Battery-pack plants still lift heavy prismatic cells out of foam trays by hand. A builder of pack lines needs a six-axis palletizing robot arm on a pedestal, with a gripper that takes five cells at once. It sets them on a conveyor at wider spacing, then removes the empty tray. The cells are charged: nothing conductive may touch them, and none may fall when power or air fails. The buyer takes 60 outfits a year, and its own fitters look after them. The control cabinet exists already.

The maker has machine, plate, welding, gear and assembly shops, and buys in castings, forgings, mouldings, profiles, heat treatment and standard drives.

| Need | Target or limit |
|---|---|
| Load at tool face, tool included | 210 kg |
| Its centre of mass | up to 250 mm before the face, 150 mm off its axis |
| Reach to wrist centre | 2.7 m |
| Turn about the upright axis | at least ±180° |
| Quarter turn with five cells | 2 s |
| Repeatability | ±0.1 mm |
| Cells | 174 mm across the grip, 5.4 kg |
| Cell pitch | 210 mm in the tray, 220 mm on the conveyor |
| Grip | twice the force needed at 2.5 g |
| Empty tray | 1.5 kg |
| Arm's foot above floor | 450 to 600 mm |
| Floor space | circle of 1,450 mm |
| Mass without load | 1,750 kg |
| Fork-truck tines, to lift the arm off | 125 × 50 mm, 650 mm between centres |
| Tool face | ISO 9409-1-125-6-M10 |
| Supply | 400 V three-phase, air at 6 bar |
| Protection | IP65 |
| Making cost, without cabinet | 50,000 euros |

---

**1. Reach without a linkage**

A parallel linkage would keep the tool level, but it adds rods and joints. Six axes can do that by control, so I use a plain serial arm. The shoulder (A2) stands 330 mm out from A1, the link arm is 1,150 mm long and the forearm 1,220 mm. A2 stops 5° above level, which leaves a reach of 330 + 1,150 cos 5° + √(1,220² + 115²) = 2,701 mm.

The 115 mm is the height of the forearm's axis over the elbow. Without it, A3's input shaft would cut through the wrist's drive shafts.

**2. What each drive must hold**

The load weighs 210 × 9.81 = 2.06 kN. Its centre lies 215 + 250 = 465 mm beyond the wrist centre and 150 mm aside.

| Axis | Static need, kN m | Rated, kN m |
|---|---|---|
| A1 | none from gravity | 6.5 |
| A2 | 11.8, less 5.6 from the balancer | 6.7 |
| A3 | 2.06 × 1.685 = 3.5, plus about 1 for forearm and wrist | 5.0 |
| A4, A5 | 2.06 × 0.49 = 1.0 | 1.6 each |
| A6 | 2.06 × 0.15 = 0.3 | 0.9 |

The load gives 2.06 × 2.835 = 5.8 kN m at A2. The arm's own mass brings that to an estimated 11.8, to be confirmed by weighing.

All six reducers are cycloidal and bought with their main bearings, so only A5 needs another, and backlash stays small. One type of 30 N m motor serves A1 to A3, and one of 9 N m the wrist. Two motor types instead of six help the cost. A1 gives 30 × 255 × 0.85 = 6.5 kN m, and its motor turns at 5,100 rpm when the arm turns at 120°/s. Peak torque is 2.3 times rated.

**3. Half the shoulder's load goes to gas**

Without help A2 would need nearly twice its reducer and motor. A hydraulic cylinder with two nitrogen accumulators pulls on the link arm instead. Its ring area is π/4 × (50.8² − 31.75²) = 1,235 mm², which at 220 bar gives 27 kN, about 0.2 m from A2. A bursting disc set at 315 bar protects parts made for 330.

**4. More than a full turn, with hoses inside**

±185° is more than a fixed stop allows, because the stop itself takes up some of the circle. A dog under the column therefore pushes a lever along with it, until that lies on a buffer just past 185°. Turning the other way, it swings the lever back to a second buffer.

Hoses led round the outside would wind up and snag. They rise through A1's 102 mm hollow instead, held only at the base's rear and in a grip above the column's deck. If only the 588 mm straight rise twists, that is 185 / 0.588 = 315°/m, against 360 for robot-grade lines. A loop in the base pays out the length that twisting draws up.

**5. Wrist motors behind the elbow**

The three wrist motors weigh 34 kg together. Set 1.2 m further forward, they would take 34 × 9.81 × 1.2 = 0.4 kN m of the 0.5 that A2 has left. So they sit behind the elbow and drive three concentric shafts through the forearm. Toothed belts bring the motors beside the shafts and run dry; gears there would need another oil room. I estimate that the shafts whirl from 7,400 rpm. They run at 5,700 at most, and this is to be tested.

The swinging fork hangs between A5's reducer and a ball bearing. Three spur gears in its cheek carry A6's drive past the bend.

**6. Iron castings, but an aluminium forearm**

At 60 a year, sand castings need only patterns and cores. Weldments of these curved hollow shapes would take many fitted plates, and die-casting tools would never pay. Base, column, link arm, wrist body and fork are ductile iron. The forearm is A356 aluminium with 13 mm walls, since its weight loads both elbow and shoulder.

The pedestal is a plain drum, so it is cut, rolled and welded from S235 plate with no pattern. Twelve M20 anchors on a 1,170 mm circle hold it. With 14 kN m of static tilting, doubled for braking, the worst anchor pulls 4 × 28 / (12 × 1.17) = 8 kN. Two fork pockets are screwed to the base.

**7. Five grips that spread and must fail shut**

Suction would drop cells when the air fails. Five bought parallel air grippers hold them instead, with bistable valves and check valves that trap the air. Fingers and cell pads are phenolic laminate, and the fingers are faced with rubber where they grip. Air presses a finger with 363 N, so two pads at an assumed friction of 0.6 hold 435 N. A cell at 2.5 g needs 132 N.

Trapped air may leak, and then nothing else would hold the cells. So each gripper also has closing springs, which press a finger with 220 N at a cell's width. Alone they hold 2 × 0.6 × 220 = 264 N, twice the need. With the air, a finger presses with 583 N. To open a jaw, the air has 471 N against the springs' 350.

Open jaws leave 182 mm for a 174 mm cell, and 4 mm between neighbouring fingers. Only two pitches are needed, so air cylinders of 10 and 20 mm stroke move the four outer units on rails; a servo screw would add an axis. Two jaws drop past the fingers to push the tray square. Two 30 mm cups then lift it: 2 × 707 mm² × 0.045 MPa = 64 N, for 15 N of tray.

**Making**

- Castings: sand moulds, cored for the hollow pieces, with draft on most pads. Seats, pockets and holes are machined, and the reducers' pilots in base, column, link arm and forearm are ground.
- Pedestal: welded first, then the top is faced to 33 mm, drilled and tapped, so that welding can't warp the arm's seat.
- Shafts and pulleys: 42CrMo4, splined. The two tubes are ground true to their bores and balanced.
- Gripper frame: sawn 6063 profile and 6061 bar, drilled and tapped.
- Bought: reducers, motors, bearings, belts, seals, accumulators, rails, air parts.

**Assembly and service**

1. Join A1's reducer, column and base, and bolt them to the pedestal.
2. Hoist on the link arm, then the forearm with its A3 reducer; fit the main motors.
3. Build the wrist body on the bench, mount it on the forearm, then fit fork, gears and tool flange.
4. Slide in the shafts and nested pulleys from behind. Fit belts, motor plate and motors, set the belts' tension with jack screws, and gauge it through two covered windows.
5. Pin on the balancer with the link arm propped, then charge it.
6. Draw the harness up through A1 untwisted. Fill with oil, test the brakes and set the axes' zeros with the gauge cartridges.
7. Add the gripper.

Each motor comes off by its four flange screws, with the arm propped, since its brake goes with it; a wrist motor first slides in to slacken its belt. On A2 and A3 the oil is drained first, as the input shaft leaves with the motor. Every oil room has a filler and a drain.

**Check**

| Target | Verdict |
|---|---|
| 210 kg at the given centre | to be tested; A2 has 8% in hand and A3 about a tenth, on estimated masses that must be weighed first |
| Reach 2.7 m | met, 2,701 mm |
| ±180° | met, ±185° |
| Quarter turn in 2 s | to be tested; 1 s of speeding up and 1 s of braking peak at 90°/s, of 120 |
| ±0.1 mm | to be tested |
| Cell size and pitches | met: opens to 182 mm; 210 and 220 mm |
| Grip | 435 N from air alone against 265, and 700 with the springs; friction, and the cell's sides under 583 N, to be tested |
| Nothing conductive on the cells | met; laminate and rubber touch them, and the cell pads' screw heads lie 2 mm deep |
| No cell falls when power or air fails | the closing springs alone hold 264 N against 132 at 2.5 g; to be tested with power and air off |
| Empty tray | 64 N against 15; to be tested on foam |
| Foot height | met, 540 mm |
| Floor space | met, 1,300 mm |
| Mass | estimated 1,550 kg; to be weighed |
| Tines | fit met, openings 166 × 76 mm, 652 mm between centres; the lift's balance, with the arm folded, to be tested |
| Tool face, supply | met: six M10 on a 125 mm circle, 80 mm pilot, 10 mm pin; motors for 400 V, air parts for 6 bar |
| IP65 | to be tested |
| Cost | not costed; bought parts, castings and shop hours must be added up against 50,000 euros before release; two motor types, sand castings and the welded drum serve it |

One weak spot I can't accept: the buffers aren't shown to hold even a drive's peak torque, which on A2 is 15.4 / 0.216 = 71 kN, or 57 MPa on 40 mm of polyurethane. They don't hold a crash at full speed, and an arm that breaks past them could strike someone. Before release, stops with a longer stroke and stronger seats, still outside each axis's range, must take their place, hold each drive's peak torque and absorb a hit at full speed with 210 kg on the tool face. Each axis's energy, the stroke that takes it up and the force on the seats have yet to be worked out. On A1 the load alone, 3.17 m out at 120°/s, brings ½ × 210 × 6.6² = 4.6 kJ. The model still has the present buffers.

Two more weak spots stay open:
- Rated torque lasts only to 40% of top speed; above that a move draws on overload. The motors' mean torque and heat over the buyer's cycle have to be worked out.
- The tool hose hangs free over the wrist, so A4 and A6 must keep within half a turn. The model still gives them ±350° and no stop; the controller's limits must be narrowed before release.

design.py (build123d, millimetres) builds the pieces and their assembly, and ends with product, the parts list, where each made piece names the folder of its shop programs. Part 1 of 7:

FILE: design.py
"""Six-axis palletizing robot, 210 kg at 2.7 m, on its pedestal, with a gripper for five battery cells.

The arm's pieces have x forward, y to the robot's left and z up."""

import math
from collections import namedtuple
from functools import cache, partial

from build123d import *


X, Y, Z = Vector(1, 0, 0), Vector(0, 1, 0), Vector(0, 0, 1)


def facing(origin, normal):
    """The plane through origin that looks along normal."""
    return Plane(origin, x_dir=Y if abs(Vector(normal).X) > 1e-6 else X, z_dir=normal)


def polar(radius, angle, centre=(0, 0)):
    return centre[0] + radius * math.cos(math.radians(angle)), centre[1] + radius * math.sin(math.radians(angle))


def circle_of(diameter, count, first=None):
    """A bolt circle; it straddles the axes unless the first angle is given."""
    return tuple(polar(diameter / 2, (180 / count if first is None else first) + 360 * k / count) for k in range(count))


def corners(width, height, centre=(0, 0)):
    return tuple((centre[0] + i * width / 2, centre[1] + j * height / 2) for i, j in ((1, 1), (-1, 1), (-1, -1), (1, -1)))


# ---------------------------------------------------------------- sizes: axes and pose
A2_OUT, A2_UP = 330, 645
LINK_LENGTH = 1150
FOREARM_LENGTH, A4_RISE = 1220, 115
FLANGE_OUT = 215
POSE = {"A1": 0, "A2": -121, "A3": 123, "A4": 0, "A5": 88, "A6": -5}
RANGE = {"A1": (-185, 185), "A2": (-140, -5), "A3": (-120, 168), "A4": (-350, 350), "A5": (-125, 125), "A6": (-350, 350)}
SPEED = {"A1": 120, "A2": 115, "A3": 112, "A4": 179, "A5": 172, "A6": 219}

# ---------------------------------------------------------------- sizes: fits and screws
PRESS, SHRINK = 0.03, 0.06  # a ground pin that is pressed in, and one that is fitted cold, are this much over their holes
BEARING_FIT, SMALL_BEARING_FIT = 0.011, 0.01  # k5 to m5, on the shaft
SLIP = 0.03  # off a shaft that slides in by hand, and on a hole that slides over a dowel
SEAT_PLAY = 0.015  # H6: a bearing is tight on one ring only, and the other is pushed in by hand
LAND_RELIEF = 0.1  # off a seal's land, within its h11, so that a bearing passes over it untouched
PILOT_PLAY = 0.06  # off the spigot
LEAD_IN = 0.8
Cord = namedtuple("Cord", "d depth width")  # a seal's section, and its groove: rubber is squeezed 20 to 25%, foam 33%
REDUCER_CORD, OIL_CORD, COVER_CORD = Cord(3, 2.3, 4), Cord(2.5, 2, 3.3), Cord(1.8, 1.35, 2.381)
PANEL_CORD, LID_CORD = Cord(3, 2, 4.763), Cord(2, 1.35, 3.175)
BACK_UP = 1.4  # a PTFE ring on the dry side of each O-ring that holds the counterbalance's pressure
PRESSURE_CORD = OIL_CORD._replace(width=OIL_CORD.width + BACK_UP)
PITCH = {3: 0.5, 4: 0.7, 5: 0.8, 6: 1, 8: 1.25, 10: 1.5, 12: 1.75, 16: 2, 20: 2.5, 24: 3}
CLEARANCE = {3: 3.4, 4: 4.5, 5: 5.5, 6: 6.6, 8: 9, 10: 11, 12: 13.5, 16: 17.5, 20: 22, 24: 25}
HEAD = {3: (5.5, 2.5), 4: (7, 3), 5: (8.5, 4), 6: (10, 5), 8: (13, 6), 10: (16, 8), 12: (18, 10), 16: (24, 14)}  # ISO 4762: head, key

# ---------------------------------------------------------------- sizes: cycloidal reducers
# z runs from the carrier's face into the unit. nose: (d, from); flange: (d, from, to); bolts: (thread, places)
Reducer = namedtuple("Reducer", "carrier nose flange pilot length ring hub bore case_bolts carrier_bolts ratio newton_metres")
A2_CARRIER_BOLTS = tuple(polar(125, side + step) for side in (0, 90, 180, 270) for step in (-16, 0, 16))
REDUCER = {
    "A1": Reducer(370, (410, 10), (478, 40, 118), 400, 136, 380, 340, 120, (12, circle_of(452, 18)), (16, circle_of(300, 12)), 255, 7000),
    "A2": Reducer(290, (330, 8), (380, 22, 75), 320, 115, 304, 276, 36, (10, circle_of(354, 24)), (16, A2_CARRIER_BOLTS), 265, 7000),
    "A3": Reducer(230, (272, 10), (324, 25, 65), 270, 103, 254, 226, 36, (10, circle_of(300, 16)), (16, circle_of(180, 12)), 250, 5000),
    "A4": Reducer(176, (198, 6), (236, 32, 68), 196, 92, 184, 168, 55, (8, circle_of(216, 12)), (10, circle_of(152, 12)), 182, 1600),
    "A5": Reducer(176, (192, 6), (222, 70, 83), 192, 83, 180, 164, 46, (6, circle_of(207, 24)), (8, tuple(polar(75, a) for a in range(-126, 127, 18))), 199, 1600),
    "A6": Reducer(150, (172, 5), (204, 23, 45), 164, 61, 152, 132, 21, (6, circle_of(188, 16)), (10, circle_of(104, 12)), 148, 900),
}
A1_FACE = facing((0, 0, 240), Z)  # the carriers' faces: on the base,
A2_FACE = facing((0, -50, 0), -Y)  # from the A2 centre,
A3_FACE = facing((0, -215, 0), Y)  # from the A3 centre,
A4_FACE = facing((-244, 0, 0), -X)  # and from the wrist centre
A5_FACE = facing((0, 42, 0), Y)
A6_FACE = facing((FLANGE_OUT - 20, 0, 0), -X)
A2_CENTRE, ELBOW, A3_CENTRE, WRIST_CENTRE = Pos(A2_OUT, 0, A2_UP), Pos(0, 0, LINK_LENGTH), Pos(0, 0, -A4_RISE), Pos(FOREARM_LENGTH, 0, 0)
INPUT_D = 35
INPUT_SEAL, CENTRE_SEAL, PIVOT_SEAL = (INPUT_D, 52, 7), (110, 130, 12), (60, 72, 7)  # DIN 3760 A
ROLL_SEAL, OUTER_STUB_SEAL, INNER_STUB_SEAL = (55, 68, 8), (40, 52, 7), (20, 30, 7)
CRANK_THROW, DISC_GAP = 1.5, 0.4
REDUCER_LID = {"A2": 3, "A4": 3, "A5": 3}  # these units are closed at the back
CENTRE_TUBE = (102, 154)  # keeps A1's oil from the cables: bore, end
PILOT_SEALED, PILOT_GROOVE = ("A1", "A3", "A4", "A6"), 5  # an O-ring on the case's pilot, this far from the flange
FACE_RING = {"A2": 60, "A3": 60, "A6": 60, "A4": 110, "A5": 110}  # the O-ring's bore in the carrier's face, inside its screws
CAP_RING, CAP_PORT_OUT = 187, 78  # between A5's case and the drum's cap
DRY_NOSE, OUTPUT_SEAL, SUMP = 10, 7, {"A1": 7}  # lengths in the case's nose, before its first main bearing
OIL_PORTS = {"A1": (240,), "A2": (270, 120), "A3": (90, 225), "A4": (90, 210), "A5": (), "A6": (90, 315)}  # degrees round the case: drain, filler
# Mastering: a gauge pushes the cartridge's pin through the case's nose onto the carrier. It drops into the notch at A2 -90, A3 90 and the other axes' 0.
GAUGE_ANGLE = {"A1": 120, "A2": 90, "A3": 180, "A4": 180, "A5": 90, "A6": 90}
GAUGE_WALL, GAUGE_GAP, NOTCH = 5.5, 1, 1.5

# ---------------------------------------------------------------- sizes: servo motors (IEC 60072 flanges FF215 and FF130)
Motor = namedtuple("Motor", "square body length cap pilot bolts thread hole flange")
MAIN_MOTOR = Motor(190, 180, 250, (148, 85), 180, circle_of(215, 4), 12, 14.5, 16)
WRIST_MOTOR = Motor(126, 124, 235, (100, 55), 110, circle_of(130, 4), 8, 10, 12)
MOTOR_SHAFT_LENGTH, MOTOR_SPIGOT = 50, 3.5
A1_MOTOR_OUT, A1_MOTOR_ANGLE = 150, 110
A1_MOTOR_FACE = Plane((*polar(A1_MOTOR_OUT, A1_MOTOR_ANGLE), 418), x_dir=(*polar(1, A1_MOTOR_ANGLE - 90), 0))
A2_MOTOR_FACE = Plane((A2_OUT, -18, A2_UP), x_dir=X, z_dir=Y)
A3_MOTOR_FACE = Plane((0, 128, -A4_RISE), x_dir=-Z, z_dir=Y)

# ---------------------------------------------------------------- sizes: pedestal and base
PEDESTAL_HEIGHT, PEDESTAL_D, PEDESTAL_WALL, PEDESTAL_TOP, PEDESTAL_BORE = 540, 1016, 9.53, 33, 400
PEDESTAL_EDGE = 12
FLOOR_FLANGE_D, FLOOR_FLANGE_BORE, FLOOR_FLANGE, FLOOR_FLANGE_EDGE = 1300, 900, 25.4, 0.5
ANCHORS = circle_of(1170, 12)
FOOT, FOOT_CORNER, FOOT_HEIGHT = 754, 250, 30
FOOT_BOLTS = corners(660, 440) + corners(440, 660)
FOOT_PINS, FOOT_PIN, FOOT_PIN_DEPTH = ((285, 285), (-285, -285)), (20, 45), 18  # a round and a diamond pin
BELL = ((356, 26), (298, 62), (243, 106), (212, 165), (200, 246))  # (r, z)
BELL_INSIDE = ((335, 16), (286, 49), (229, 96), (197, 159), (186, 212))
TUNNEL_FACE, TUNNEL_TOP = facing((-385, 0, 130), -X), 218
BASE_BORE, TUNNEL_BORE, TUNNEL_BOLTS = 140, (136, 140), corners(168, 110)
POCKET_PAD, POCKET_OUT, POCKET_PLATE, POCKET_SPAN = 66, 338, 12.7, 130
POCKET_FRAME, POCKET_WINDOW, POCKET_MIDDLE = (226, 130), (166, 76), (-12, 108)
POCKET_BOLTS = ((-96, 0), (96, 0))
CONNECTOR_BOX, CONNECTOR_BOX_UP = (300, 290, 130), 60
PANEL_BOLTS = corners(280, 270, (0, CONNECTOR_BOX_UP))
# A1's trailing stop: the dog under the ring swings a lever aside, until that lies on a buffer. So the column turns more than 180 degrees each way.
# LEVER_LANDING degrees further the lever lands on an iron anvil right behind the dog, which is then still 24 short of the lever's round end.
# A1's peak torque presses there with 86 kN: 70 MPa on the anvil, and no load on the lever's pin.
# The dog's hollow flanks are parallel at its tip, so that coming from the other side they swing the lever back without wedging it.
DOG_OUT, DOG_PLATE, DOG_SPAN, DOG_TIP_R, DOG_FLANK_R, STOP_R = 290, 25.4, 38, 14, 70, 12  # the lever's tip has the radius STOP_R
LEVER_PIVOT, LEVER_LENGTH, LEVER_HUB, LEVER_HEIGHT, LEVER_BUFFER = (-364, 0), 107, 36, 40, 50
LEVER_LANDING, BUFFER_ROOM, ANVIL_FRONT = 5, 48, -286
TOWER, TOWER_MIDDLE, TOWER_HEIGHTS = (64, 248), (-348, 0), (185, 250, 292)  # underside, floor, top
TOWER_LID, TOWER_BOLTS = (130, 9.53), corners(36, 220, TOWER_MIDDLE)
LEVER_PIN, LEVER_WASHER = (20, 70), (21, 37, 3)

# ---------------------------------------------------------------- sizes: column
DECK_TOP = 412
CHEEK = (  # x, y from, y to, z from, z to, corner
    (-490, -150, -96, 550, 658, 18), (-420, -148, -88, 438, 668, 18), (-340, -146, -78, 408, 666, 18), (-245, -145, -72, 390, 662, 18),
    (-140, -145, -68, 378, 682, 18), (-30, -142, -66, 374, 712, 18), (60, -128, -40, 374, 758, 20), (140, -100, 40, 378, 816, 25),
    (225, -70, 70, 402, 833, 28), (315, -48, 70, 460, 835, 28))
CHIN = (  # z, x from, x to, y from, y to, corner
    (366, 50, 220, -105, 115, 60), (402, 50, 304, -152, 165, 90), (448, 58, 392, -132, 152, 85), (504, 80, 462, -88, 124, 55),
    (568, 103, 502, -52, 100, 40), (640, 124, 510, -46, 78, 35))
SHOULDER_R, SHOULDER_SIDE, MOTOR_WELL = 200, 86, 296
CABLE_BORE, COLUMN_WALL, CHIN_WALL = 116, 20, 27
WEB_ROOM = ((30, -112, -36, 424, 712, 14), (85, -98, 14, 424, 752, 14), (140, -78, 22, 424, 792, 14), (215, -50, 46, 430, 808, 14))
CHEEK_POCKETS = (
    ((-400, 552, 14), (-320, 552, 14), (-320, 592, 14), (-400, 592, 14)), ((-300, 436, 20), (-170, 432, 20), (-170, 644, 20), (-300, 636, 20)),
    ((-148, 432, 20), (10, 432, 20), (10, 695, 20), (-148, 650, 20)))
HOSE_PORT, HOSE_PORT_D, HOSE_GRIP = (-368, 486), 90, (-140, -104)  # a rubber insert holds the hoses between these y
MOTOR_HOSE, TOOL_HOSE, TRUNK, POWER_LEAD, WRIST_LEAD, SIGNAL_LEAD, EARTH_WIRE = 36, 38, 12, 14, 10, 7, 6  # the trunk has 16 pairs, for four resolvers
THROUGH_PORT = {MOTOR_HOSE: (-376, 466), TOOL_HOSE: (-376, 506), TRUNK: (-353, 453)}  # (x, z)
TRANSIT_AT, TRANSIT_THICK = -370, 16  # a rubber insert seals the tunnel, and with it the connector box
THROUGH_TUNNEL = {"motors": (MOTOR_HOSE, 8, 110), "tool": (TOOL_HOSE, -32, 156), "A1": (POWER_LEAD, 42, 100), "A2": (POWER_LEAD, -44, 100),
                  "data": (SIGNAL_LEAD, 46, 165), "earth": (EARTH_WIRE, -56, 128)}  # (d, y, z)
# From the transit the harness hangs in a loop inside the base, then rises straight along A1 to a grip at the top of the cheek.
# Nothing holds it between these two, so all of that length takes A1's twist, and the loop pays out what the twisted bundle draws up
THROUGH_A1 = {"motors": (0, 20), "tool": (0, -20), "A1": (26, 9), "A2": (26, -9), "data": (-22, 7), "earth": (-22, -7)}  # (x, y)
LOOP_LOW, LOOP_BEND = 22, 130  # the hoses' middle over the base's foot, and their radius there
ARCH_BEND, ARCH_END = 120, -70  # their least radius from the grip to the hose port, and the y at which they straighten for it
A1_HOLDER_UP, A1_HOLDER_PLATE, A1_WINDOW, A1_GRIP_COLLAR = 740, 12.7, (80, 92, 20), 4
A1_TONGUE, A1_TONGUE_X, A1_TONGUE_END, A1_TONGUE_PLAY = (36, 10), -12, -121, 0.4  # width, corner; it lies in a seat on the cheek
A1_HOLDER_PAD, A1_HOLDER_SINK, A1_HOLDER_BOLTS = (48, 50, 5, (A1_TONGUE_X, -101)), 3, ((A1_TONGUE_X, -88), (A1_TONGUE_X, -108))
RESOLVER_FACE = facing((-385, -62, 612), Y)
RESOLVER_BOX, RESOLVER_BOLTS, LID_BOLTS, LID = (170, 110, 45), ((-30, 0), (30, 0)), corners(158, 98), 3.42
BOARD, BOARD_BOLTS, BOARD_UP, BOX_FLOOR = (136, 80, 1.6), corners(124, 68), 19, 9
ENTRIES, ENTRIES_UP, TRUNK_THREAD = {"data": -31, "A2": -13, "trunk": 9, "A1": 31}, 30, 20  # three glands, and the trunk's socket
GLANDS = [u for name, u in ENTRIES.items() if name != "trunk"]
BONDED_SEAL = {6: (6.7, 11, 1), 8: (8.7, 14, 1), 12: (12.7, 18, 1.5), 18: (18.7, 26, 1.5)}  # under screws and studs whose threads would leak
DATA_SOCKET, RESOLVER_SOCKETS = (53, -20), tuple((x, y) for y in (32, -32) for x in (-52, -22, 8))  # pin 1 of J1, and of J2 to J7
BALANCER_PIVOT, BALANCER_EYE, BALANCER_Y = (-460, 607), (-216, 27), -220  # on the column, on the link arm
BALANCER_BOSS_R, BALANCER_LUG_R, REAR_PIN_D, ROD_PIN_D = 67, 60, 36, 45
REAR_EYE_WIDTH, ROD_EYE_WIDTH = 76, 38
BUFFER_D, BUFFER_HEIGHT, BUFFER_STUD, BUFFER_OUT = 40, 30, 16, 216
A2_DOG, A2_BUFFER_Y = (229, 241), -148  # degrees round the hub
A3_DOG, A3_BUFFER_Y = (255, 277), -184
OVERRUN, A1_OVERRUN = 1.5, 0.9  # degrees from the controller's limit to the buffer

# ---------------------------------------------------------------- sizes: link arm
LINK = (  # z; half widths: rear, front, outer face, inner face; y: outer face, widest line, inner face
    (-135, 92, 100, 56, 58, -288, -238, -188), (-65, 158, 175, 86, 108, -345, -255, -176), (15, 176, 204, 98, 115, -382, -268, -166),
    (105, 193, 201, 98, 92, -398, -275, -162), (195, 186, 188, 94, 74, -404, -282, -190), (290, 168, 168, 90, 82, -404, -286, -234),
    (400, 150, 150, 85, 92, -400, -286, -244), (530, 138, 138, 80, 94, -393, -284, -243), (670, 131, 131, 78, 92, -382, -279, -239),
    (810, 133, 133, 80, 94, -370, -273, -234), (940, 141, 141, 88, 102, -359, -267, -228), (1050, 154, 154, 104, 115, -350, -263, -224),
    (1150, 163, 163, 116, 124, -343, -261, -222))
LINK_WALL = 17
BOSS_SIDE = 52
HUB_R, ELBOW_R, ELBOW_SIDE, ELBOW_MOUTH, ELBOW_WEB = 188, 166, -352, 244, 28
MOUTH_AT, MOUTH_WAY, MOUTH = (-14, -318, -68), (0, -4, -3), (216, 140, 44)
CORE_HOLE_UP, CORE_HOLE_D, CORE_HOLE_Y = 265, 64, -408
LINK_BOSSES = ((630, -394), (750, -384), (960, -366))  # (z, face): pads for hose holders
HARNESS_CLAMPS, HARNESS_Y, CLAMP_SEAT = (300, 860), -294, (-237, -262)  # inside the arm: their z, the hoses' y, and the y of screw head and boss
HOSE_SIDE, TRUNK_SIDE, EARTH_BESIDE, CLAMP_RISE = 20, -52, 14, CLAMP_SEAT[1] - HARNESS_Y

# ---------------------------------------------------------------- sizes: forearm
FOREARM_REAR, FOREARM_FRONT, FOREARM_R = -173, 787, 121
FOREARM = (  # x, y from, y to, z from, z to, corner
    (FOREARM_REAR, -146, 146, -176, 168, 40), (-85, -143, 140, -226, 168, 50), (5, -140, 122, -250, 162, 60), (115, -137, 116, -228, 150, 72),
    (230, -130, 115, -176, 136, 86), (355, -122, 115, -138, 124, 100), (485, -116, 115, -120, 117, 106), (620, -116, 116, -116, 116, 109),
    (760, -119, 119, -119, 119, 114))
FOREARM_WALL = 13
BULKHEAD, BEARING_BOSS = (-100, -74), (100, -46)  # from, to; diameter, to
LOAD_PADS = ((-146, 190), (206, 168), (650, 134))  # (x, top): for the harness and the extra load
# Seen from the forearm, the link arm sweeps from 60 to 348 degrees round the elbow. The harness leaves it along the A3 axis, twists there,
# and crosses its plane in a clamp at 24 degrees, the middle of what stays free. Each hose keeps 80 of slack or more over all of A3.
CROSSING, HOLDER_FACE, HOLDER_BOLTS = (380, -280, 40), facing((308, -130, 40), -Y), ((-12, 0), (12, 0))
HOLDER_WIDTH, HOLDER_SHEET, HOLDER_BEND, HOLDER_END = 50, 6.35, 10, 14
MOTOR_PLATE, JUNCTION = 19.05, (110, 70, 56)
BELT_PITCH, BELT_WIDTH, BELT_BACK, CORD_OUT = 8, 12, 2.2, 0.686  # ISO 13050, 8M; they run dry, at 27 m/s and 540 N at most
BELT_GROOVE, PULLEY_WIDTH, PULLEY_FLANGE = (2.6, 3.45, 0.8), 14, (4, 2)  # radius, depth, radius of its edges; a flange's height and thickness
# Each motor goes in BELT_SLACK toward the shafts, and its pulley's cone is led into the belt through a window. Then it slides out until its screws go in;
# a jack screw sets the tension within BELT_TAKE_UP, and a frequency meter reads it through the window.
BELT_SLACK, BELT_TAKE_UP, PULLEY_CONE = 3.5, 1, 4
BELT_WINDOWS = [facing((-129, 153, 72), Y), Plane((-131, 0, -204), x_dir=(math.sqrt(3), 0, -1), z_dir=(-1, 0, -math.sqrt(3)))]  # for A4 and A5, and for A6
SIDE_WINDOW, FLOOR_WINDOW = (56, 100, 12), (44, 100, 12, (-128, 0))
BELT_COVER, BELT_GASKET, BELT_COVER_BOLTS = (82, 126, 7), 2, tuple((x, y) for x in (-35, 35) for y in (-56, 0, 56))
JACK_BAR, JACK_BOLTS, JACK_SCREW = (220, 19.05, 12.7), ((-45, 0), (45, 0)), (6, 25)  # across the motor plate, between the motors
JACKS = {"A4": (-90, 1), "A5": (90, 1), "A6": (0, -1)}  # y, and whether it pushes up or down; a long key reaches A6's between the upper motors
Belt = namedtuple("Belt", "motor shaft length plane")  # the pulleys' teeth, and where the teeth start
BELT = {"A4": Belt(30, 36, 480, -120), "A5": Belt(30, 36, 480, -144), "A6": Belt(26, 28, 384, -168)}


def belt_centres(belt):
    free, step = belt.length - BELT_PITCH * (belt.motor + belt.shaft) / 2, BELT_PITCH * (belt.shaft - belt.motor) / math.tau
    return (free + math.sqrt(free**2 - 8 * step**2)) / 4


MOTOR_RISE = belt_centres(BELT["A6"])
MOTOR_SIDE = math.sqrt(belt_centres(BELT["A4"]) ** 2 - MOTOR_RISE**2)
WRIST_MOTOR_AT = {"A4": (-MOTOR_SIDE, MOTOR_RISE), "A5": (MOTOR_SIDE, MOTOR_RISE), "A6": (0, -MOTOR_RISE)}  # (y, z)
BELT_ROOM = ((-84, -142, 40), (84, -142, 40), (92, -20, 60), (124, 50, 50), (124, 141, 45), (-124, 141, 45), (-124, 50, 50), (-92, -20, 60))
PLATE_BOLTS = tuple((side * y, z) for side in (-1, 1) for y, z in ((45, 155), (126, -5), (112, -125), (64, -159)))
PLATE_DOWELS, PLATE_DOWEL = ((-120, -65), (120, -65)), (8, 24)  # in the plate the second stands in a slot, which takes up the scatter of their distance
HOUSING_BOLTS, HOUSING_PILOT = circle_of(164, 12), 130

# ---------------------------------------------------------------- sizes: wrist
NECK = ((0, -4), (97, -4), (97, 8), (90, 26), (61, 26, 5), (47, 72, 90), (47, 244), (0, 244))  # (r, from the A4 carrier)
KNUCKLE_R, KNUCKLE_END, DISC_R, DISC, DISC_SINK = 55, -97, 102, (28, 45), 4
BEVEL_ROOM = 80
NECK_BUFFER, NECK_BUFFER_AT, NECK_BUFFER_SINK = (20, 8), -164, 6.5  # the fork's collar meets them just past A5's range
TRUNNION_BOLTS = circle_of(51, 3, 0)
DRUM_R, DRUM = 118, (48, 138)
DIMPLE, DIMPLE_Y, DIMPLE_ANGLES = (7, 2.5), 118, range(18, 75, 8)  # two arcs of them on the drum's rim
CHEEK_Y, GEAR_FLOOR, COVER_HEIGHT = (-140, -100), -118, 22
PIVOT_FLOAT = 1  # A5's reducer alone locates the fork: the 61812's outer ring slides, so far from the floor of its seat
OVAL = ((0, 68), (96, 52))  # (x, r) of the cheek's two ends
COVER_BOLTS = tuple((x, side * z) for side in (-1, 1) for x, z in ((-50, 29), (4, 58), (68, 46), (128, 26)))
MODULE, BACKLASH = 2, 0.12
SIDE_TEETH, SIDE_WIDTH = 24, 14  # the three spur gears under the cover
IDLER_OUT = MODULE * SIDE_TEETH
TRANSFER_OUT = 2 * IDLER_OUT
Bevel = namedtuple("Bevel", "teeth width bore hub front back")  # front and back: from the cones' apex
LARGE_BEVEL, SMALL_BEVEL = Bevel(30, 9, 30, 42, 26, 62), Bevel(18, 7, 12, 26, 15, 38)
SHIM = 1  # a pack behind each bevel gear sets its backlash; what is taken out there goes under the circlip
SET_SCREW_AT = 49  # from the apex, on the key of the outer stub shaft's gear
Circlip = namedtuple("Circlip", "seat groove edge thickness slot")  # DIN 471 and 472: diameters, the ring's and the groove's width
SMALL_CIRCLIP, BORE_CIRCLIP, PIN_CIRCLIP = Circlip(12, 11.5, 15, 1, 1.1), Circlip(32, 33.7, 27.5, 1.2, 1.3), Circlip(40, 37.5, 46.3, 1.75, 1.85)
LARGE_CIRCLIP, STUB_CIRCLIP, SNAP_RING = Circlip(30, 28.6, 35.6, 1.5, 1.6), Circlip(15, 14.3, 18.7, 1, 1.1), Circlip(28, 29.2, 25.2, 1.2, 1.3)
WAVE_WASHER = (39.2, 46.6, 2.2, 0.8)  # bore, outside, fitted height, strip; 3.5 high when free, so it presses the pulleys against their 61912 with 160 N, and bears the upright shafts
NECK_SPRING = (52.3, 61.6, 2.8, 0.7)  # 5.5 high when free: it presses the stub shafts against the neck sleeve with 120 N, the way that the gears push them
BEARING = {"6004": (20, 42, 12), "6005": (25, 47, 12), "6201": (12, 32, 10), "6802": (15, 24, 5), "6805": (25, 37, 7),
           "6206": (30, 62, 16), "6307": (35, 80, 21), "6902": (15, 28, 7), "61807": (35, 47, 7), "61808": (40, 52, 7), "61811": (55, 72, 9), "61812": (60, 78, 10),
           "61908": (40, 62, 12), "61909": (45, 68, 12), "61912": (60, 85, 13)}  # bore, outside, width
NEEDLES, CUP_FIT = (15, 21, 16), 0.02  # DIN 618 HK 1516, in a bore of N6
KEY = (4, 16, 2.5)  # DIN 6885 A: width and height, length, depth in the shaft
TOOL_BOLTS, TOOL_DOWEL, TOOL_BORE, TOOL_FLANGE_D = circle_of(125, 6, 0), polar(62.5, 90), 80, 160  # ISO 9409-1-125-6-M10
LONG_SHAFT = {"A4": (56.6, 50.8, 52), "A5": (34.5, 25.925, 33), "A6": (15 - SLIP, 0, 13)}  # outside, bore, teeth of its splines
# The two tubes are straightened, ground true to their bores and balanced to G 6.3. Their splines centre on the teeth's ground tips, and are packed with MoS2 paste.
SPLINE_TIPS, TIP_PLAY = {52: 54, 33: LONG_SHAFT["A5"][0]}, 0.02
# Steady bearings in rubber jackets tie the inner shafts to the stiff outer tube: the three whirl from 7400 rpm, and run at 5700 at most.
Steady = namedtuple("Steady", "bearing tube places")  # on each inner shaft, and drawn out with it
STEADIES = {"A5": Steady("61807", "A4", (430,)), "A6": Steady("6802", "A5", (275, 685))}
JACKET_LIP = (0.6, 3)  # height, width
STEADY_LAND = (34.925, STEADIES["A5"].places[0] - 4, STEADIES["A5"].places[0] + 11)  # on the A5 tube: d, from, to
MOTOR_SPLINE, SPLINE_PLAY = 22, 0.04  # all splines are involute, module 1
HOB_ROOM, NECK_R = 12, 3.175  # the hob runs out in a neck with round corners

# ---------------------------------------------------------------- sizes: counterbalance, along its rod from the rear pin
BUSH = (40.05, 48, 38)  # its bore is E7, and closes by 0.04 as it is pressed in
BUSH_PRESS, EYE_PIN_D = 0.045, 39.94  # r6, e7: they leave 0.07 of running play
BARREL_D, BARREL_BORE, ROD_D = 66.675, 50.8, 31.75
BARREL_START, HEAD_START, MANIFOLD_START, MANIFOLD_THICK = 38, 284, 312, 38  # the lower accumulator swings clear of the hoses at the column's port
EYE_FLOOR, EYE_FACE = 33, 56  # the rear eye's socket for the barrel
HEAD_BORE, HEAD_FLOOR, HEAD_END = 60, 361, 392
MANIFOLD_BAR, MANIFOLD_R = (44, 270), 52
HEAD_SEAT, HEAD_STEP = 84, 82  # the front O-ring lies on the smaller step, so that it passes the oil ways untouched
LOCK_NUT, BARREL_NUT = (80, 105, 15), (65, 85, 12)  # DIN 981 KM 16 and KM 13, pitch 2
ACCUMULATOR_OUT, ACCUMULATOR_R, GAUGE_OUT = 98, 64, 76
ROD_EYE_R, ROD_EYE_NECK, PISTON_BACK, PISTON_LENGTH = 34, 70, 533, 30  # A2's buffers end the travel before the piston reaches either end
ROD_THREAD, ROD_LAND = (24, 2), (26, 9)  # the land carries the O-ring that seals the piston to its rod

# ---------------------------------------------------------------- sizes: gripper, from the tool flange, x along the beams
ADAPTER, TOP_PLATE, RISER, RISER_BOLT = 21.5, (180, 177.8, 19.05), (176, 44.45, 44.45), 72
TOOL_PIN, FRAME_PIN, FRAME_PINS = (10, 45), (8, 70), ((-50, 0), (50, 0))  # they clock the top plate to the flange, and the rear beam to the plate
FRAME_SLOT, FRAME_PIN_DEPTH = (10, 8.05), 15  # in plate and beam the second dowel stands in a slot, which takes up the scatter of their distance
BEAM, BEAM_ENDS, BEAM_SIDE, BEAM_TOP = 45, (-630, 730), 50, -ADAPTER - TOP_PLATE[2] - RISER[2]
BAR = (15.875, 28.575)  # cross bars: width, height
SHORT_BARS, OUTRIGGERS, BAR_FRONT, BAR_REAR, OUTRIGGER_REAR = (-610, -125, 125, 610), (-335, 335), -165, 72, 315
DUCT, DUCT_ENDS, DUCT_Y = (38.1, 28.575, 3.175), (-665, 715), -151
JAW_PITCH, JAW_UNITS, JAW_STROKE, SPREAD = 210, (-2, -1, 0, 1, 2), 8, 10
RAIL, RAIL_MIDDLE, RAIL_BOLTS, CARRIAGE = (340, 15, 15), 325, tuple(range(-150, 151, 60)), (61.4, 34, 28)  # size 15 profile rail
CARRIAGE_BOLTS, CARRIER_BOLTS = corners(26, 26), corners(26, 2 * BEAM_SIDE + 26)
CARRIER, JAW_BLOCK, JAW_BODY = (80, 140, 12), (80, 84, 42), (150, 90, 56)
CARRIER_CORNER, JAW_BLOCK_CORNER = 6, 3
JAW_BOLTS, SPACER_BOLTS = ((-28, 0), (28, 0)), ((-20, 0), (20, 0))
JAW_PLATE, FINGER, FINGER_BOLTS = 10, (90, 74, 10), ((-25, 0), (25, 0))
FINGER_PAD, FINGER_PAD_DOWN = (64, 24, 2), 45  # the pads open to 182 and shut to 166, for cells of 174
CELL_PAD, CELL_PAD_BOLTS, CELL_PAD_SINK = (124, 90, 10), ((0, -36), (0, 36)), 7  # the heads lie 2 under its face, and off the line of the cell's terminals
SLIDE_SQUARE, SLIDE_LENGTH, SLIDE_BOLTS = 39.5, 39, corners(26, 26)  # ISO 21287 cylinder, bore 25: the length is without the stroke
SLIDE_DOWN, SLIDE_REACH = 21, 65  # its axis under the cross bar, and its rod's end from the rear face
BRACKET, BRACKET_BOLTS = (BAR[0], 38.1, 2 * SLIDE_DOWN), ((0, -5), (0, 5))
LUG, LUG_BOLTS = (12.7, 38.1, 61), ((0, -11), (0, 11))
TABLE, TABLE_BODY, TABLE_REACH, TABLE_BOLTS, TABLE_STROKE = (64, 44), (100, 30), 115, (-18, 18), 50  # upright air slide tables, bore 20
TRAY_SLIDE_Y, TRAY_ARM, TRAY_JAW = 287, (25.4, 50.8, 60), (112, 84, 10)
ARM_BOLTS, TRAY_BOLTS = (-10, 10), ((0, -31), (0, -49))
LIFTER_OUT, LIFTER_PLATE, LIFTER, LIFTER_STROKE, CUP_UP = 560, (50.8, 145, 12.7), (40, 232), 125, -250
VALVE_BLOCKS, VALVE_BLOCK = (-440, 230), (164, 124, 24)
TOOL_JUNCTION, HOSE_END = (48, 70, 60), -212
SIGNAL_OUT, POST, POST_BOLTS = 394, (38.1, 25.4, 145), (-10, 10)
SIGNAL_BLOCK, SIGNAL_BOLTS = (50, 112, 24), ((0, -40), (0, 40))
LEAD_IN_AT, LEAD_OUT_AT, GROMMET = 56, SIGNAL_OUT + 38, (8, 12, 16, 3, 2)  # the three inner switches' leads enter the duct beside their units, and leave it beside each post


# ---------------------------------------------------------------- sketches and features
def outline(points):
    """A polygon; a third number rounds that corner."""
    with BuildSketch() as sketch:
        with BuildLine():
            Polyline(*[p[:2] for p in points], close=True)
        make_face()
        for x, y, radius in (p for p in points if len(p) == 3):
            fillet(sketch.vertices().sort_by_distance((x, y, 0))[0], radius)
    face = sketch.sketch.face()
    return face if face.normal_at().Z > 0 else -face


def rectangle(width, height, radius=0, centre=(0, 0)):
    return outline([(*p, radius) if radius else p for p in corners(width, height, centre)])


def disc(diameter, centre=(0, 0)):
    return Face(Wire.make_circle(diameter / 2, Plane((*centre, 0))))


def oval(first, second):
    """Two circles (x, r) on the x axis, and their common tangents."""
    (x0, r0), (x1, r1) = first, second
    lean = math.degrees(math.acos((r0 - r1) / (x1 - x0)))
    with BuildSketch() as sketch:
        with BuildLine():
            rear = ThreePointArc(polar(r0, lean, (x0, 0)), (x0 - r0, 0), polar(r0, -lean, (x0, 0)))
            front = ThreePointArc(polar(r1, -lean, (x1, 0)), (x1 + r1, 0), polar(r1, lean, (x1, 0)))
            Line(rear @ 1, front @ 0)
            Line(front @ 1, rear @ 0)
        make_face()
    return sketch.sketch.face()


def cushion(u0, u1, v0, v1, radius, crown=0.02):
    """A casting's section: four crowned sides with round corners."""
    u, v, du, dv = (u0 + u1) / 2, (v0 + v1) / 2, crown * (v1 - v0), crown * (u1 - u0)
    ends = [(u1 - du, v0 + dv), (u1 - du, v1 - dv), (u0 + du, v1 - dv), (u0 + du, v0 + dv)]
    with BuildSketch() as sketch:
        with BuildLine():
            for k, middle in enumerate([(u1, v), (u, v1), (u0, v), (u, v0)]):
                ThreePointArc(ends[k], middle, ends[(k + 1) % 4])
        make_face()
        fillet(sketch.vertices(), radius)
    return sketch.sketch.face()


def sections(rows, way, wall=0):
    """The sections of a loft along x or z, or of the room inside it."""
    return [facing(way * at, way) * cushion(u0 + wall, u1 - wall, v0 + wall, v1 - wall, radius - wall) for at, u0, u1, v0, v1, radius in rows]


def pad(sketch, plane, start, end, mode=Mode.ADD, taper=0):
    """Extrudes a sketch between two heights over a plane."""
    extrude(plane.offset(start) * sketch, amount=abs(end - start), dir=plane.z_dir * math.copysign(1, end - start), taper=taper, mode=mode)


def spin(profile, plane=Plane.XY, mode=Mode.ADD):
    """Revolves (r, z) points, or a sketch, about a plane's normal."""
    sketch = profile if isinstance(profile, Face) else outline(profile)
    revolve(Plane(plane.origin, x_dir=plane.x_dir, z_dir=-plane.y_dir) * sketch, Axis(plane.origin, plane.z_dir), mode=mode)


def ring(bore, outside, start, end):
    return [(bore / 2, start), (outside / 2, start), (outside / 2, end), (bore / 2, end)]


def moved(place, plane):
    return Plane(place * plane.location)


def flipped(plane):
    return Plane(plane.origin, x_dir=plane.x_dir, z_dir=-plane.z_dir)


def side_view(y=0):
    """The plane in which sketches have the arm's x and z; heights over it run toward -y."""
    return Plane.XZ.offset(-y)


# A drilling goes from `at` against the normal of the face. kind: "plain", "flat" (a counterbore), "ream" or "tap".
Drilling = namedtuple("Drilling", "at along d depth kind pitch")
# A seat is a machined face of diameter `face` with bores (d, depth) in it, the widest first.
Seat = namedtuple("Seat", "plane face bores")


def holes(plane, points, d, depth, kind="plain", pitch=None):
    return [Drilling(plane.from_local_coords((*p, 0)), -plane.z_dir, d, depth, kind, pitch or (PITCH[d] if kind == "tap" else 0)) for p in points]


def sunk(plane, points, thread, depth, sink):
    """Clearance holes with counterbores for cap screws."""
    return holes(plane, points, HEAD[thread][0] + 2, sink, "flat") + holes(plane, points, CLEARANCE[thread], depth)


def pilot_drill(hole):
    """Diameter and depth of the drill that goes first."""
    if hole.kind == "tap":
        return round(hole.d - hole.pitch + 0.01, 1), hole.depth + 3 * hole.pitch
    return (round(hole.d - (0.2 if hole.d < 13 else 0.5), 1), hole.depth) if hole.kind == "ream" else (hole.d, hole.depth)


def drill(drillings):
    tools = []
    for hole in drillings:
        core, deep = pilot_drill(hole)
        point = 0 if hole.kind == "flat" else core / 2 / math.tan(math.radians(59))
        steps = [(core / 2, hole.depth), (core / 2, deep)] if hole.kind == "tap" else [(core / 2, deep)] * (hole.kind == "ream")
        section = outline([(0, 0), (hole.d / 2, 0), (hole.d / 2, hole.depth), *steps, (0, deep + point)])
        tools.append(Plane(hole.at, z_dir=hole.along) * Solid.revolve(Plane.XZ * section, 360, Axis.Z))
    add(tools, mode=Mode.SUBTRACT)


def bore(seats):
    """Each seat's bores, with a lead-in at the mouth."""
    tools = []
    for seat in seats:
        profile, top = [(0, 0), (seat.bores[0][0] / 2 + LEAD_IN, 0)], LEAD_IN
        for d, depth in seat.bores:
            profile += [(d / 2, -top), (d / 2, -depth)]
            top = depth
        tools.append(seat.plane * Solid.revolve(Plane.XZ * outline([*profile, (0, -top)]), 360, Axis.Z))
    add(tools, mode=Mode.SUBTRACT)


def buffer_face(centre, y, angle, way):
    """Where a buffer stands whose tip lies at that angle round a joint, and looks toward larger (1) or smaller (-1) angles."""
    x, z = polar(BUFFER_OUT, angle, centre)
    u, w = polar(1, angle + 90 * way)
    return Plane((x, y, z), x_dir=Y, z_dir=(u, 0, w)).offset(-BUFFER_HEIGHT)


def dog(angles, root, centre=(0, 0)):
    """The lug that runs between a joint's two buffers."""
    first, last = angles
    return outline([polar(root, first, centre), (*polar(BUFFER_OUT + 16, first, centre), 5), (*polar(BUFFER_OUT + 16, last, centre), 5), polar(root, last, centre)])


# A turned piece along z: where it starts, its outside and inside steps (d, up to z), grooves (d at the bottom, from, to, d at the mouth),
# its edge break, and the cones {z: size} in which outside steps end.
Turned = namedtuple("Turned", "start outside inside grooves edge cones", defaults=((), (), 0.5, {}))


def contour(piece, inside=False):
    """(r, z) along the outside or the bore, with the corners broken."""
    steps, way = (piece.inside, -1) if inside else (piece.outside, 1)
    points, z = [], piece.start
    for k, (d, end) in enumerate(steps or [(0, piece.outside[-1][1])]):
        before, after = ((d > 16 or not inside) and (not 0 <= n < len(steps) or way * (d - steps[n][0]) > 3 * piece.edge) for n in (k - 1, k + 1))
        points += [(d / 2 - way * piece.edge, z), (d / 2, z + piece.edge)] if before else [(d / 2, z)]
        edge = piece.edge if inside else piece.cones.get(end, piece.edge)
        points += [(d / 2, end - edge), (d / 2 - way * edge, end)] if after else [(d / 2, end)]
        z = end
    return points


def turn(piece):
    spin(contour(piece) + contour(piece, inside=True)[::-1])
    for bottom, start, end, mouth in piece.grooves:
        spin(ring(*sorted((bottom, mouth)), start, end), mode=Mode.SUBTRACT)


def journal(bearing):
    d = BEARING[bearing][0]
    return d + (BEARING_FIT if d > 12 else SMALL_BEARING_FIT)


def tight_seat(bearing):
    """N7, for a bearing's outer ring."""
    return BEARING[bearing][1] - BEARING_FIT


def push_seat(bearing):
    return BEARING[bearing][1] + SEAT_PLAY


def ring_groove(cord, d, start):
    """For an O-ring on a spigot of this diameter."""
    return d - 2 * cord.depth, start, start + cord.width, d


def clip_groove(clip, face, way):
    """For a circlip that lies on a face, on its upper (1) or lower (-1) side."""
    return clip.groove, *sorted((face, face + way * clip.slot)), clip.seat + math.copysign(0.1, clip.seat - clip.groove)


def cord_groove(cord, path, plane):
    """A seal's groove in a face, along the edge of a sketch."""
    outer, inner = (path.outer_wire().offset_2d(side * cord.width / 2) for side in (1, -1))
    pad(Face(outer, [inner]), plane, 0, -cord.depth, Mode.SUBTRACT)


def teeth_outline(module, teeth, tip=None, root=None, backlash=BACKLASH):
    """Involute teeth of 20 degrees, the first on +x; each flank is one arc."""
    pitch = module * teeth / 2
    base, tip, root = pitch * math.cos(math.radians(20)), tip or pitch + module, root or pitch - 1.25 * module
    involute = lambda r: math.tan(a := math.acos(min(base / r, 1))) - a
    half = lambda r: math.degrees((math.pi * module / 2 - backlash) / (2 * pitch) + involute(pitch) - involute(r))
    low, edges = max(base, root), []
    for angle in (360 * k / teeth for k in range(teeth)):
        rising, falling = ([polar(r, angle + side * half(r)) for r in (root, low, (low + tip) / 2, tip)] for side in (-1, 1))
        edges += [Edge.make_line(*flank[:2]) for flank in (rising, falling) if low > root]
        edges += [Edge.make_three_point_arc(*rising[1:]), Edge.make_line(rising[3], falling[3]), Edge.make_three_point_arc(*falling[1:])]
        edges.append(Edge.make_line(falling[0], polar(root, angle + 360 / teeth - half(root))))
    face = Face(Wire(edges))
    return face if face.normal_at().Z > 0 else -face


def spline_bore(teeth):
    return teeth - 1.6


def shaft_bore(axis):
    return spline_bore(LONG_SHAFT[axis][2])


def socket_points(teeth):
    """The broached hole that takes a spline of module 1."""
    depth = (SPLINE_TIPS[teeth] + TIP_PLAY - teeth) / 2 if teeth in SPLINE_TIPS else 1.15
    flank = ((spline_bore(teeth) / 2 - 0.1, 1.1), (teeth / 2, 0.8), (teeth / 2 + depth, round(0.8 - depth * math.tan(math.radians(20)), 2)))  # (r, half width)
    return [polar(r, 360 * k / teeth + side * math.degrees(w / r)) for k in range(teeth) for side in (-1, 1) for r, w in flank[::-side]]


def cut_socket(teeth, start, end):
    pad(outline(socket_points(teeth)), Plane.XY, start, end, Mode.SUBTRACT)


def cut_spline(teeth, start, end):
    pad(disc(teeth + 6) - teeth_outline(1, teeth, teeth / 2 + 1.1, backlash=SPLINE_PLAY), Plane.XY, start, end, Mode.SUBTRACT)


def key_outline():
    width, length, _ = KEY
    return oval((width / 2 - length / 2, width / 2), (length / 2 - width / 2, width / 2))


def key_face(bevel):
    """The floor of the keyway under a bevel gear, on a shaft along z from the cones' apex."""
    return Plane((bevel.bore / 2 - KEY[2], 0, bevel.back - 1.5 - KEY[1] / 2), x_dir=Z, z_dir=X)


def hexagon(across):
    return outline([polar(across / math.sqrt(3), a) for a in range(0, 360, 60)])


# ---------------------------------------------------------------- base
def case_seat(axis, face):
    """The face that a reducer's flange is screwed to."""
    return flipped(face.offset(REDUCER[axis].flange[2]))


def case_threads(axis, face, depth):
    thread, points = REDUCER[axis].case_bolts
    return holes(case_seat(axis, face), points, thread, depth, "tap")


def case_bore(axis):
    unit = REDUCER[axis]
    return unit.pilot, unit.length - unit.flange[2] + 2


def earth_thread(face):
    return holes(face, [(0, 0)], 6, 14, "tap")


def carrier_holes(axis, face, web):
    thread, points = REDUCER[axis].carrier_bolts
    return holes(face, points, CLEARANCE[thread], web + 1)


BASE_DECK = A1_FACE.origin.Z - BELL_INSIDE[-1][1]
BASE_SEATS = [Seat(A1_FACE.offset(6), 2 * BELL[-1][0], [(REDUCER["A1"].carrier, 6)])]
POCKET_FACES = [Plane((0, side * POCKET_OUT, POCKET_PAD), x_dir=X * side) for side in (1, -1)]
SPOT_FACE = 2

BASE_EARTH = flipped(Plane((0, -100, BELL_INSIDE[-1][1])))
DOG_AT_STOP = Vector(polar(DOG_OUT, -RANGE["A1"][1] - A1_OVERRUN)) - Vector(LEVER_PIVOT)
LEVER_SWING = math.degrees(math.atan2(DOG_AT_STOP.Y, DOG_AT_STOP.X) + math.asin((DOG_TIP_R + STOP_R) / DOG_AT_STOP.length))
LEVER_FLOOR, TOWER_TOP = Plane((*LEVER_PIVOT, TOWER_HEIGHTS[1] - SPOT_FACE)), Plane.XY.offset(TOWER_HEIGHTS[2])
A1_BUFFERS = [Plane((*polar(LEVER_BUFFER, side * LEVER_SWING, LEVER_PIVOT), sum(TOWER_HEIGHTS[1:]) / 2), x_dir=(*polar(1, side * LEVER_SWING), 0),
                    z_dir=(*polar(1, side * (LEVER_SWING - 90)), 0)).offset(-STOP_R - BUFFER_HEIGHT) for side in (1, -1)]
BASE_HOLES = [
    *holes(LEVER_FLOOR.offset(SPOT_FACE), [(0, 0)], 40, SPOT_FACE, "flat"),
    *holes(LEVER_FLOOR, [(0, 0)], LEVER_PIN[0], 20, "ream"),
    *holes(TOWER_TOP, TOWER_BOLTS, 8, 13, "tap"),
    *[hole for face in A1_BUFFERS for hole in holes(face, [(0, 0)], 8, BUFFER_STUD + 3, "tap")],
    *holes(Plane.XY.offset(FOOT_HEIGHT), FOOT_BOLTS, 48, SPOT_FACE, "flat"),
    *holes(Plane.XY.offset(FOOT_HEIGHT), FOOT_BOLTS, CLEARANCE[24], FOOT_HEIGHT + 1),
    *holes(Plane.XY.offset(FOOT_HEIGHT), FOOT_PINS, FOOT_PIN[0] + SLIP, FOOT_HEIGHT + 1, "ream"),
    *holes(flipped(A1_FACE.offset(-BASE_DECK)), REDUCER["A1"].carrier_bolts[1], 28, SPOT_FACE, "flat"),
    *carrier_holes("A1", A1_FACE, BASE_DECK),
    *holes(TUNNEL_FACE, TUNNEL_BOLTS, 8, 15, "tap"),
    *earth_thread(BASE_EARTH),
    *[hole for face in POCKET_FACES for hole in holes(face, POCKET_BOLTS, 16, 27, "tap")]]


def bell(curve, bottom):
    with BuildSketch() as sketch:
        with BuildLine():
            Spline(*curve)
            Polyline(curve[-1], (0, curve[-1][1]), (0, bottom), (curve[0][0] + 1, bottom), curve[0])
        make_face()
    return sketch.sketch.face()


def foot_outline():
    half = FOOT / 2
    quarter = [(half, -FOOT_CORNER), (half, FOOT_CORNER), (FOOT_CORNER, half), (-FOOT_CORNER, half)]
    return outline([(side * x, side * y, 70) for side in (1, -1) for x, y in quarter])


def tower_cheek(side):
    """It carries one of A1's buffers, and beside it the anvil."""
    _, (rear, outer), *_ = corners(*TOWER, TOWER_MIDDLE)
    near, far = (A1_BUFFERS[0].from_local_coords((way * BUFFER_ROOM / 2, 0)) for way in (-1, 1))
    landed = LEVER_SWING + LEVER_LANDING
    anvil = [polar(along, landed, polar(STOP_R, landed + 90, LEVER_PIVOT)) for along in (LEVER_BUFFER + BUFFER_ROOM / 2 + 2, LEVER_LENGTH)]
    return outline([(x, side * y, *r) for x, y, *r in ((near.X, near.Y), (far.X, far.Y, 4), *anvil, (ANVIL_FRONT, outer), (rear, outer), (rear, near.Y))])


@cache
def base_skin():
    with BuildPart() as skin:
        pad(foot_outline(), Plane.XY, 0, FOOT_HEIGHT, taper=3)
        fillet(skin.faces().sort_by(Axis.Z)[-1].edges(), 6)
        spin(bell(BELL, 5))
        for face in POCKET_FACES:
            pad(rectangle(240, 70, 14), face, FOOT_HEIGHT - POCKET_PAD - 10, 0, taper=3)
        pad(outline([(-104, 10), (104, 10), (98, TUNNEL_TOP, 24), (-98, TUNNEL_TOP, 24)]), Plane.YZ, TUNNEL_FACE.origin.X, -150)  # cable tunnel
        pad(rectangle(*TOWER, 0, TOWER_MIDDLE), Plane.XY, *TOWER_HEIGHTS[:2])
        for side in (1, -1):
            pad(tower_cheek(side), Plane.XY, *TOWER_HEIGHTS[::2])
    return skin.part


@cache
def base_room():
    with BuildPart() as room:
        spin(bell(BELL_INSIDE, -4))
        pad(disc(BASE_BORE), Plane.XY, 100, BELL[-1][1] + 4)
        pad(rectangle(*TUNNEL_BORE, 30), TUNNEL_FACE, 4, -40)
        pad(rectangle(160, 174, 20, (0, 15)), TUNNEL_FACE, -26, -260)
    return room.part


def make_base():
    with BuildPart() as base:
        add(base_skin())
        add(base_room(), mode=Mode.SUBTRACT)
        bore(BASE_SEATS)
        drill(BASE_HOLES)
    return base.part


DOG_BOLTS = [(x, y) for x, y in REDUCER["A1"].case_bolts[1] if abs(math.degrees(math.atan2(y, x))) < DOG_SPAN]
DOG_SINK = 12.5
DOG_HOLES = sunk(flipped(Plane.XY), DOG_BOLTS, 12, DOG_PLATE + 1, DOG_SINK)
LEVER_SEAT = Seat(Plane.XY.offset(LEVER_HEIGHT), 0, [(LEVER_PIN[0] + 0.1, LEVER_HEIGHT)])


def stop_dog_outline():
    inner, outer = REDUCER["A1"].nose[0] / 2 + 2, REDUCER["A1"].flange[0] / 2
    flanks = [(DOG_OUT, side * (DOG_TIP_R + DOG_FLANK_R)) for side in (-1, 1)]
    with BuildSketch() as sketch:
        add(outline([(0, 0), *flanks]))
        with Locations(*flanks):
            Circle(DOG_FLANK_R, mode=Mode.SUBTRACT)
        add(disc(2 * DOG_TIP_R, (DOG_OUT, 0)))
        Circle(outer)
        Circle(inner, mode=Mode.SUBTRACT)
        add(outline([(0, 0), polar(2 * DOG_OUT, -DOG_SPAN), polar(2 * DOG_OUT, DOG_SPAN)]), mode=Mode.INTERSECT)
        fillet([v for v in sketch.vertices() if v.X < outer and abs(v.Y) > STOP_R], 5)
    return sketch.sketch.face()


def make_stop_dog():
    with BuildPart() as stop:
        pad(stop_dog_outline(), Plane.XY, 0, DOG_PLATE)
        drill(DOG_HOLES)
    return stop.part


def lever_outline():
    with BuildSketch() as sketch:
        Circle(LEVER_HUB / 2)
        add(oval((0, STOP_R), (LEVER_LENGTH, STOP_R)))
        fillet([v for v in sketch.vertices() if 0 < v.X < LEVER_HUB], 14)
    return sketch.sketch.face()


def make_stop_lever():
    with BuildPart() as lever:
        pad(lever_outline(), Plane.XY, 0, LEVER_HEIGHT)
        bore([LEVER_SEAT])
    return lever.part


def make_stop_lid():
    length, thickness = TOWER_LID
    with BuildPart() as lid:
        pad(rectangle(length, TOWER[1], 6, (TOWER_MIDDLE[0] + (length - TOWER[0]) / 2 - 4, 0)), Plane.XY, 0, thickness)
        drill(holes(Plane.XY.offset(thickness), TOWER_BOLTS, CLEARANCE[8], thickness) + holes(Plane.XY.offset(thickness), [LEVER_PIVOT], LEVER_PIN[0] + 0.5, thickness))
    return lid.part


# ---------------------------------------------------------------- column
SHOULDER = (A2_OUT, A2_UP)
SHOULDER_AXIS = facing((A2_OUT, 0, A2_UP), Y)
A2_CARRIER_FACE = moved(A2_CENTRE, A2_FACE)
SHOULDER_WEB = A2_MOTOR_FACE.origin.Y - A2_FACE.origin.Y
DECK_FACE = case_seat("A1", A1_FACE)
DECK_WEB = A1_MOTOR_FACE.origin.Z - DECK_FACE.origin.Z - case_bore("A1")[1]
REAR_PIN_FACE = facing((BALANCER_PIVOT[0], BALANCER_Y + REAR_EYE_WIDTH / 2 + 0.5, BALANCER_PIVOT[1]), -Y)
REAR_PIN_DEPTH = 56
COLUMN_EARTH = Plane((-112, -32, DECK_TOP))
A1_HOLDER_FACE = Plane.XY.offset(A1_HOLDER_UP)
CENTRE_SEAL_DEPTH = case_bore("A1")[1] + CENTRE_SEAL[2]
A2_BUFFERS = [buffer_face(SHOULDER, A2_BUFFER_Y, A2_DOG[0] - 90 - RANGE["A2"][1] - OVERRUN, 1),
              buffer_face(SHOULDER, A2_BUFFER_Y, A2_DOG[1] - 90 - RANGE["A2"][0] + OVERRUN, -1)]
SEAL_DEPTH = 5 + INPUT_SEAL[2]
A1_SEAL_FACE = flipped(A1_MOTOR_FACE.offset(-DECK_WEB))  # in the deck's underside, where the oil wets it
# A1's pinion meshes on one side, with 1.8 kN at rated torque and 4.2 at peak. It runs in a 6307 that floats in the deck, just over the seal:
# that lasts 7700 h at rated torque, and leaves the motor's spline 105 MPa of bending at peak
PINION_BEARING = DECK_WEB - INPUT_SEAL[2] - 2.5  # its lower face, under the motor's flange
# A1's oil stands at the dipstick's mark, 15 up the pinion, which throws it at the seals. Over it lie 0.9 l of air, and the filler is a breather
A1_FILLER, A1_OIL_LEVEL = Plane((-150, 10, DECK_TOP - SPOT_FACE)), 370
COLUMN_SEATS = [
    Seat(DECK_FACE, REDUCER["A1"].flange[0], [case_bore("A1"), (CENTRE_SEAL[1], CENTRE_SEAL_DEPTH)]),
    Seat(A1_MOTOR_FACE, 256, [(MAIN_MOTOR.pilot, 5), (push_seat("6307"), PINION_BEARING + 0.5), (INPUT_D + 5, DECK_WEB)]),
    Seat(A2_CARRIER_FACE.offset(5), 2 * SHOULDER_R - 8, [(REDUCER["A2"].carrier, 5)]),
    Seat(REAR_PIN_FACE, 90, [(REAR_PIN_D, REAR_PIN_DEPTH)]),
    Seat(A2_MOTOR_FACE, MOTOR_WELL - 12, [(MAIN_MOTOR.pilot, 5), (INPUT_SEAL[1], SEAL_DEPTH), (INPUT_D + 5, SHOULDER_WEB)]),
    Seat(A1_SEAL_FACE, 0, [INPUT_SEAL[1:]])]
COLUMN_HOLES = [
    *case_threads("A1", A1_FACE, 25),
    *holes(A1_FILLER.offset(SPOT_FACE), [(0, 0)], 28, SPOT_FACE, "flat"), *holes(A1_FILLER, [(0, 0)], 12, 12, "tap", 1.5), *holes(A1_FILLER, [(0, 0)], 10, 34),
    *carrier_holes("A2", A2_CARRIER_FACE, SHOULDER_WEB),
    *holes(A1_MOTOR_FACE, MAIN_MOTOR.bolts, 12, 22, "tap"),
    *holes(A2_MOTOR_FACE, MAIN_MOTOR.bolts, 12, 22, "tap"),
    *holes(RESOLVER_FACE, RESOLVER_BOLTS, 6, 13, "tap"),
    *earth_thread(COLUMN_EARTH),
    *holes(A1_HOLDER_FACE, A1_HOLDER_BOLTS, 8, 15, "tap"),
    *[hole for face in A2_BUFFERS for hole in holes(face, [(0, 0)], 8, BUFFER_STUD + 3, "tap")]]


@cache
def column_skin():
    rim, low = REDUCER["A1"].flange[0] / 2, DECK_FACE.origin.Z
    face = A2_FACE.origin.Y - 5
    with BuildPart() as skin:
        spin([(0, face), (SHOULDER_R, face), (SHOULDER_R - 5, SHOULDER_SIDE, 24), (0, SHOULDER_SIDE)], SHOULDER_AXIS)
        loft(sections(CHEEK, X))
        loft(sections(CHIN, Z))
        pad(outline([SHOULDER, polar(270, 274, SHOULDER), polar(270, 315, SHOULDER)]), side_view(), -face, 200, Mode.SUBTRACT)  # the lip under the reducer ends blunt
        spin([(0, low), (rim, low), (rim, DECK_TOP - 12, 20), (rim - 70, DECK_TOP, 100), (0, DECK_TOP)])
        pad(outline([(170, -78), (200, -72, 8), (208, 4, 8), (170, 14)]), moved(A2_CENTRE, side_view()), -face - 4, 22 - SHOULDER_SIDE, taper=2)  # nose rib
        spin([(0, -52), (84, -52), (128, -26, 10), (128, 0), (0, 0)], A1_MOTOR_FACE)
        spin([(0, 0), (45, 0), (48, -12), (BALANCER_BOSS_R - 2, -14, 8), (BALANCER_BOSS_R, -96, 8), (0, -96)], REAR_PIN_FACE)
        pad(rectangle(80, 26, 10), RESOLVER_FACE, -45, 0)
        pad(rectangle(50, 40, 6, (BALANCER_PIVOT[0], -122)), Plane.XY, BALANCER_PIVOT[1] + 45, BALANCER_PIVOT[1] + BALANCER_BOSS_R + 6, taper=3)  # the pad over the rear pin
        pad(rectangle(*A1_HOLDER_PAD), A1_HOLDER_FACE, A1_HOLDER_SINK, -50, taper=-2)
        horn, block = (Plane((b.origin.X, 0, b.origin.Z), x_dir=b.z_dir, z_dir=-Y) for b in A2_BUFFERS)
        pad(outline([(0, 40), (0, -92, 24), (-62, -92, 30), (-72, 40)]), horn, 0, 56)
        pad(outline([(0, 30), (0, -48, 12), (-58, -48, 24), (-66, 30)]), horn, 56, 22 - A2_BUFFER_Y)  # at A2's peak torque, 71 kN on a buffer, these bend with 210 MPa
        pad(outline([(0, -50), (0, 26, 5), (-62, 30, 14), (-70, -50)]), block, 10, 120)
        pad(outline([(0, -50), (0, 22, 5), (-48, 22, 14), (-52, -50)]), block, 120, 22 - A2_BUFFER_Y)
        spin(ring(0, 2 * SHOULDER_R - 8, face, -260), SHOULDER_AXIS, Mode.SUBTRACT)  # room for the reducer and the link arm's hub
        pad(outline([SHOULDER, *[polar(BUFFER_OUT + 24, a, SHOULDER) for a in range(144, 295, 10)]]), side_view(), 124, 260, Mode.SUBTRACT)  # and for its dog
        spin([(0, 0), (MOTOR_WELL / 2 - 6, 0), (MOTOR_WELL / 2 - 6, 4), (MOTOR_WELL / 2, 10), (MOTOR_WELL / 2 + 14, 190), (0, 190)], A2_MOTOR_FACE, Mode.SUBTRACT)
        spin([(0, 0), (129, 0), (150, 300), (0, 300)], A1_MOTOR_FACE, Mode.SUBTRACT)
    return skin.part


@cache
def column_room():
    with BuildPart() as room:
        loft(sections(WEB_ROOM, X))
        loft(sections(CHIN[1:5], Z, CHIN_WALL))
        pad(rectangle(500, 2000), Plane.YZ, 0, A2_OUT + 30, Mode.INTERSECT)
        spin([(0, -200), (SHOULDER_R + 14, -200), (SHOULDER_R + 14, -37, 10), (SHOULDER_R - COLUMN_WALL, -30, 8), (SHOULDER_R - COLUMN_WALL, 200), (0, 200)], SHOULDER_AXIS, Mode.SUBTRACT)
        spin([(0, -60), (146, -60), (166, 300), (0, 300)], A1_MOTOR_FACE, Mode.SUBTRACT)
        pad(disc(CABLE_BORE), Plane.XY, DECK_FACE.origin.Z - 4, DECK_TOP + 20)
        pad(disc(HOSE_PORT_D, HOSE_PORT), side_view(), 40, 170)
        pad(disc(66), REAR_PIN_FACE, -110, -REAR_PIN_DEPTH, taper=3)
        for pocket in CHEEK_POCKETS:
            pad(outline(pocket), side_view(), 30, 116)
    return room.part
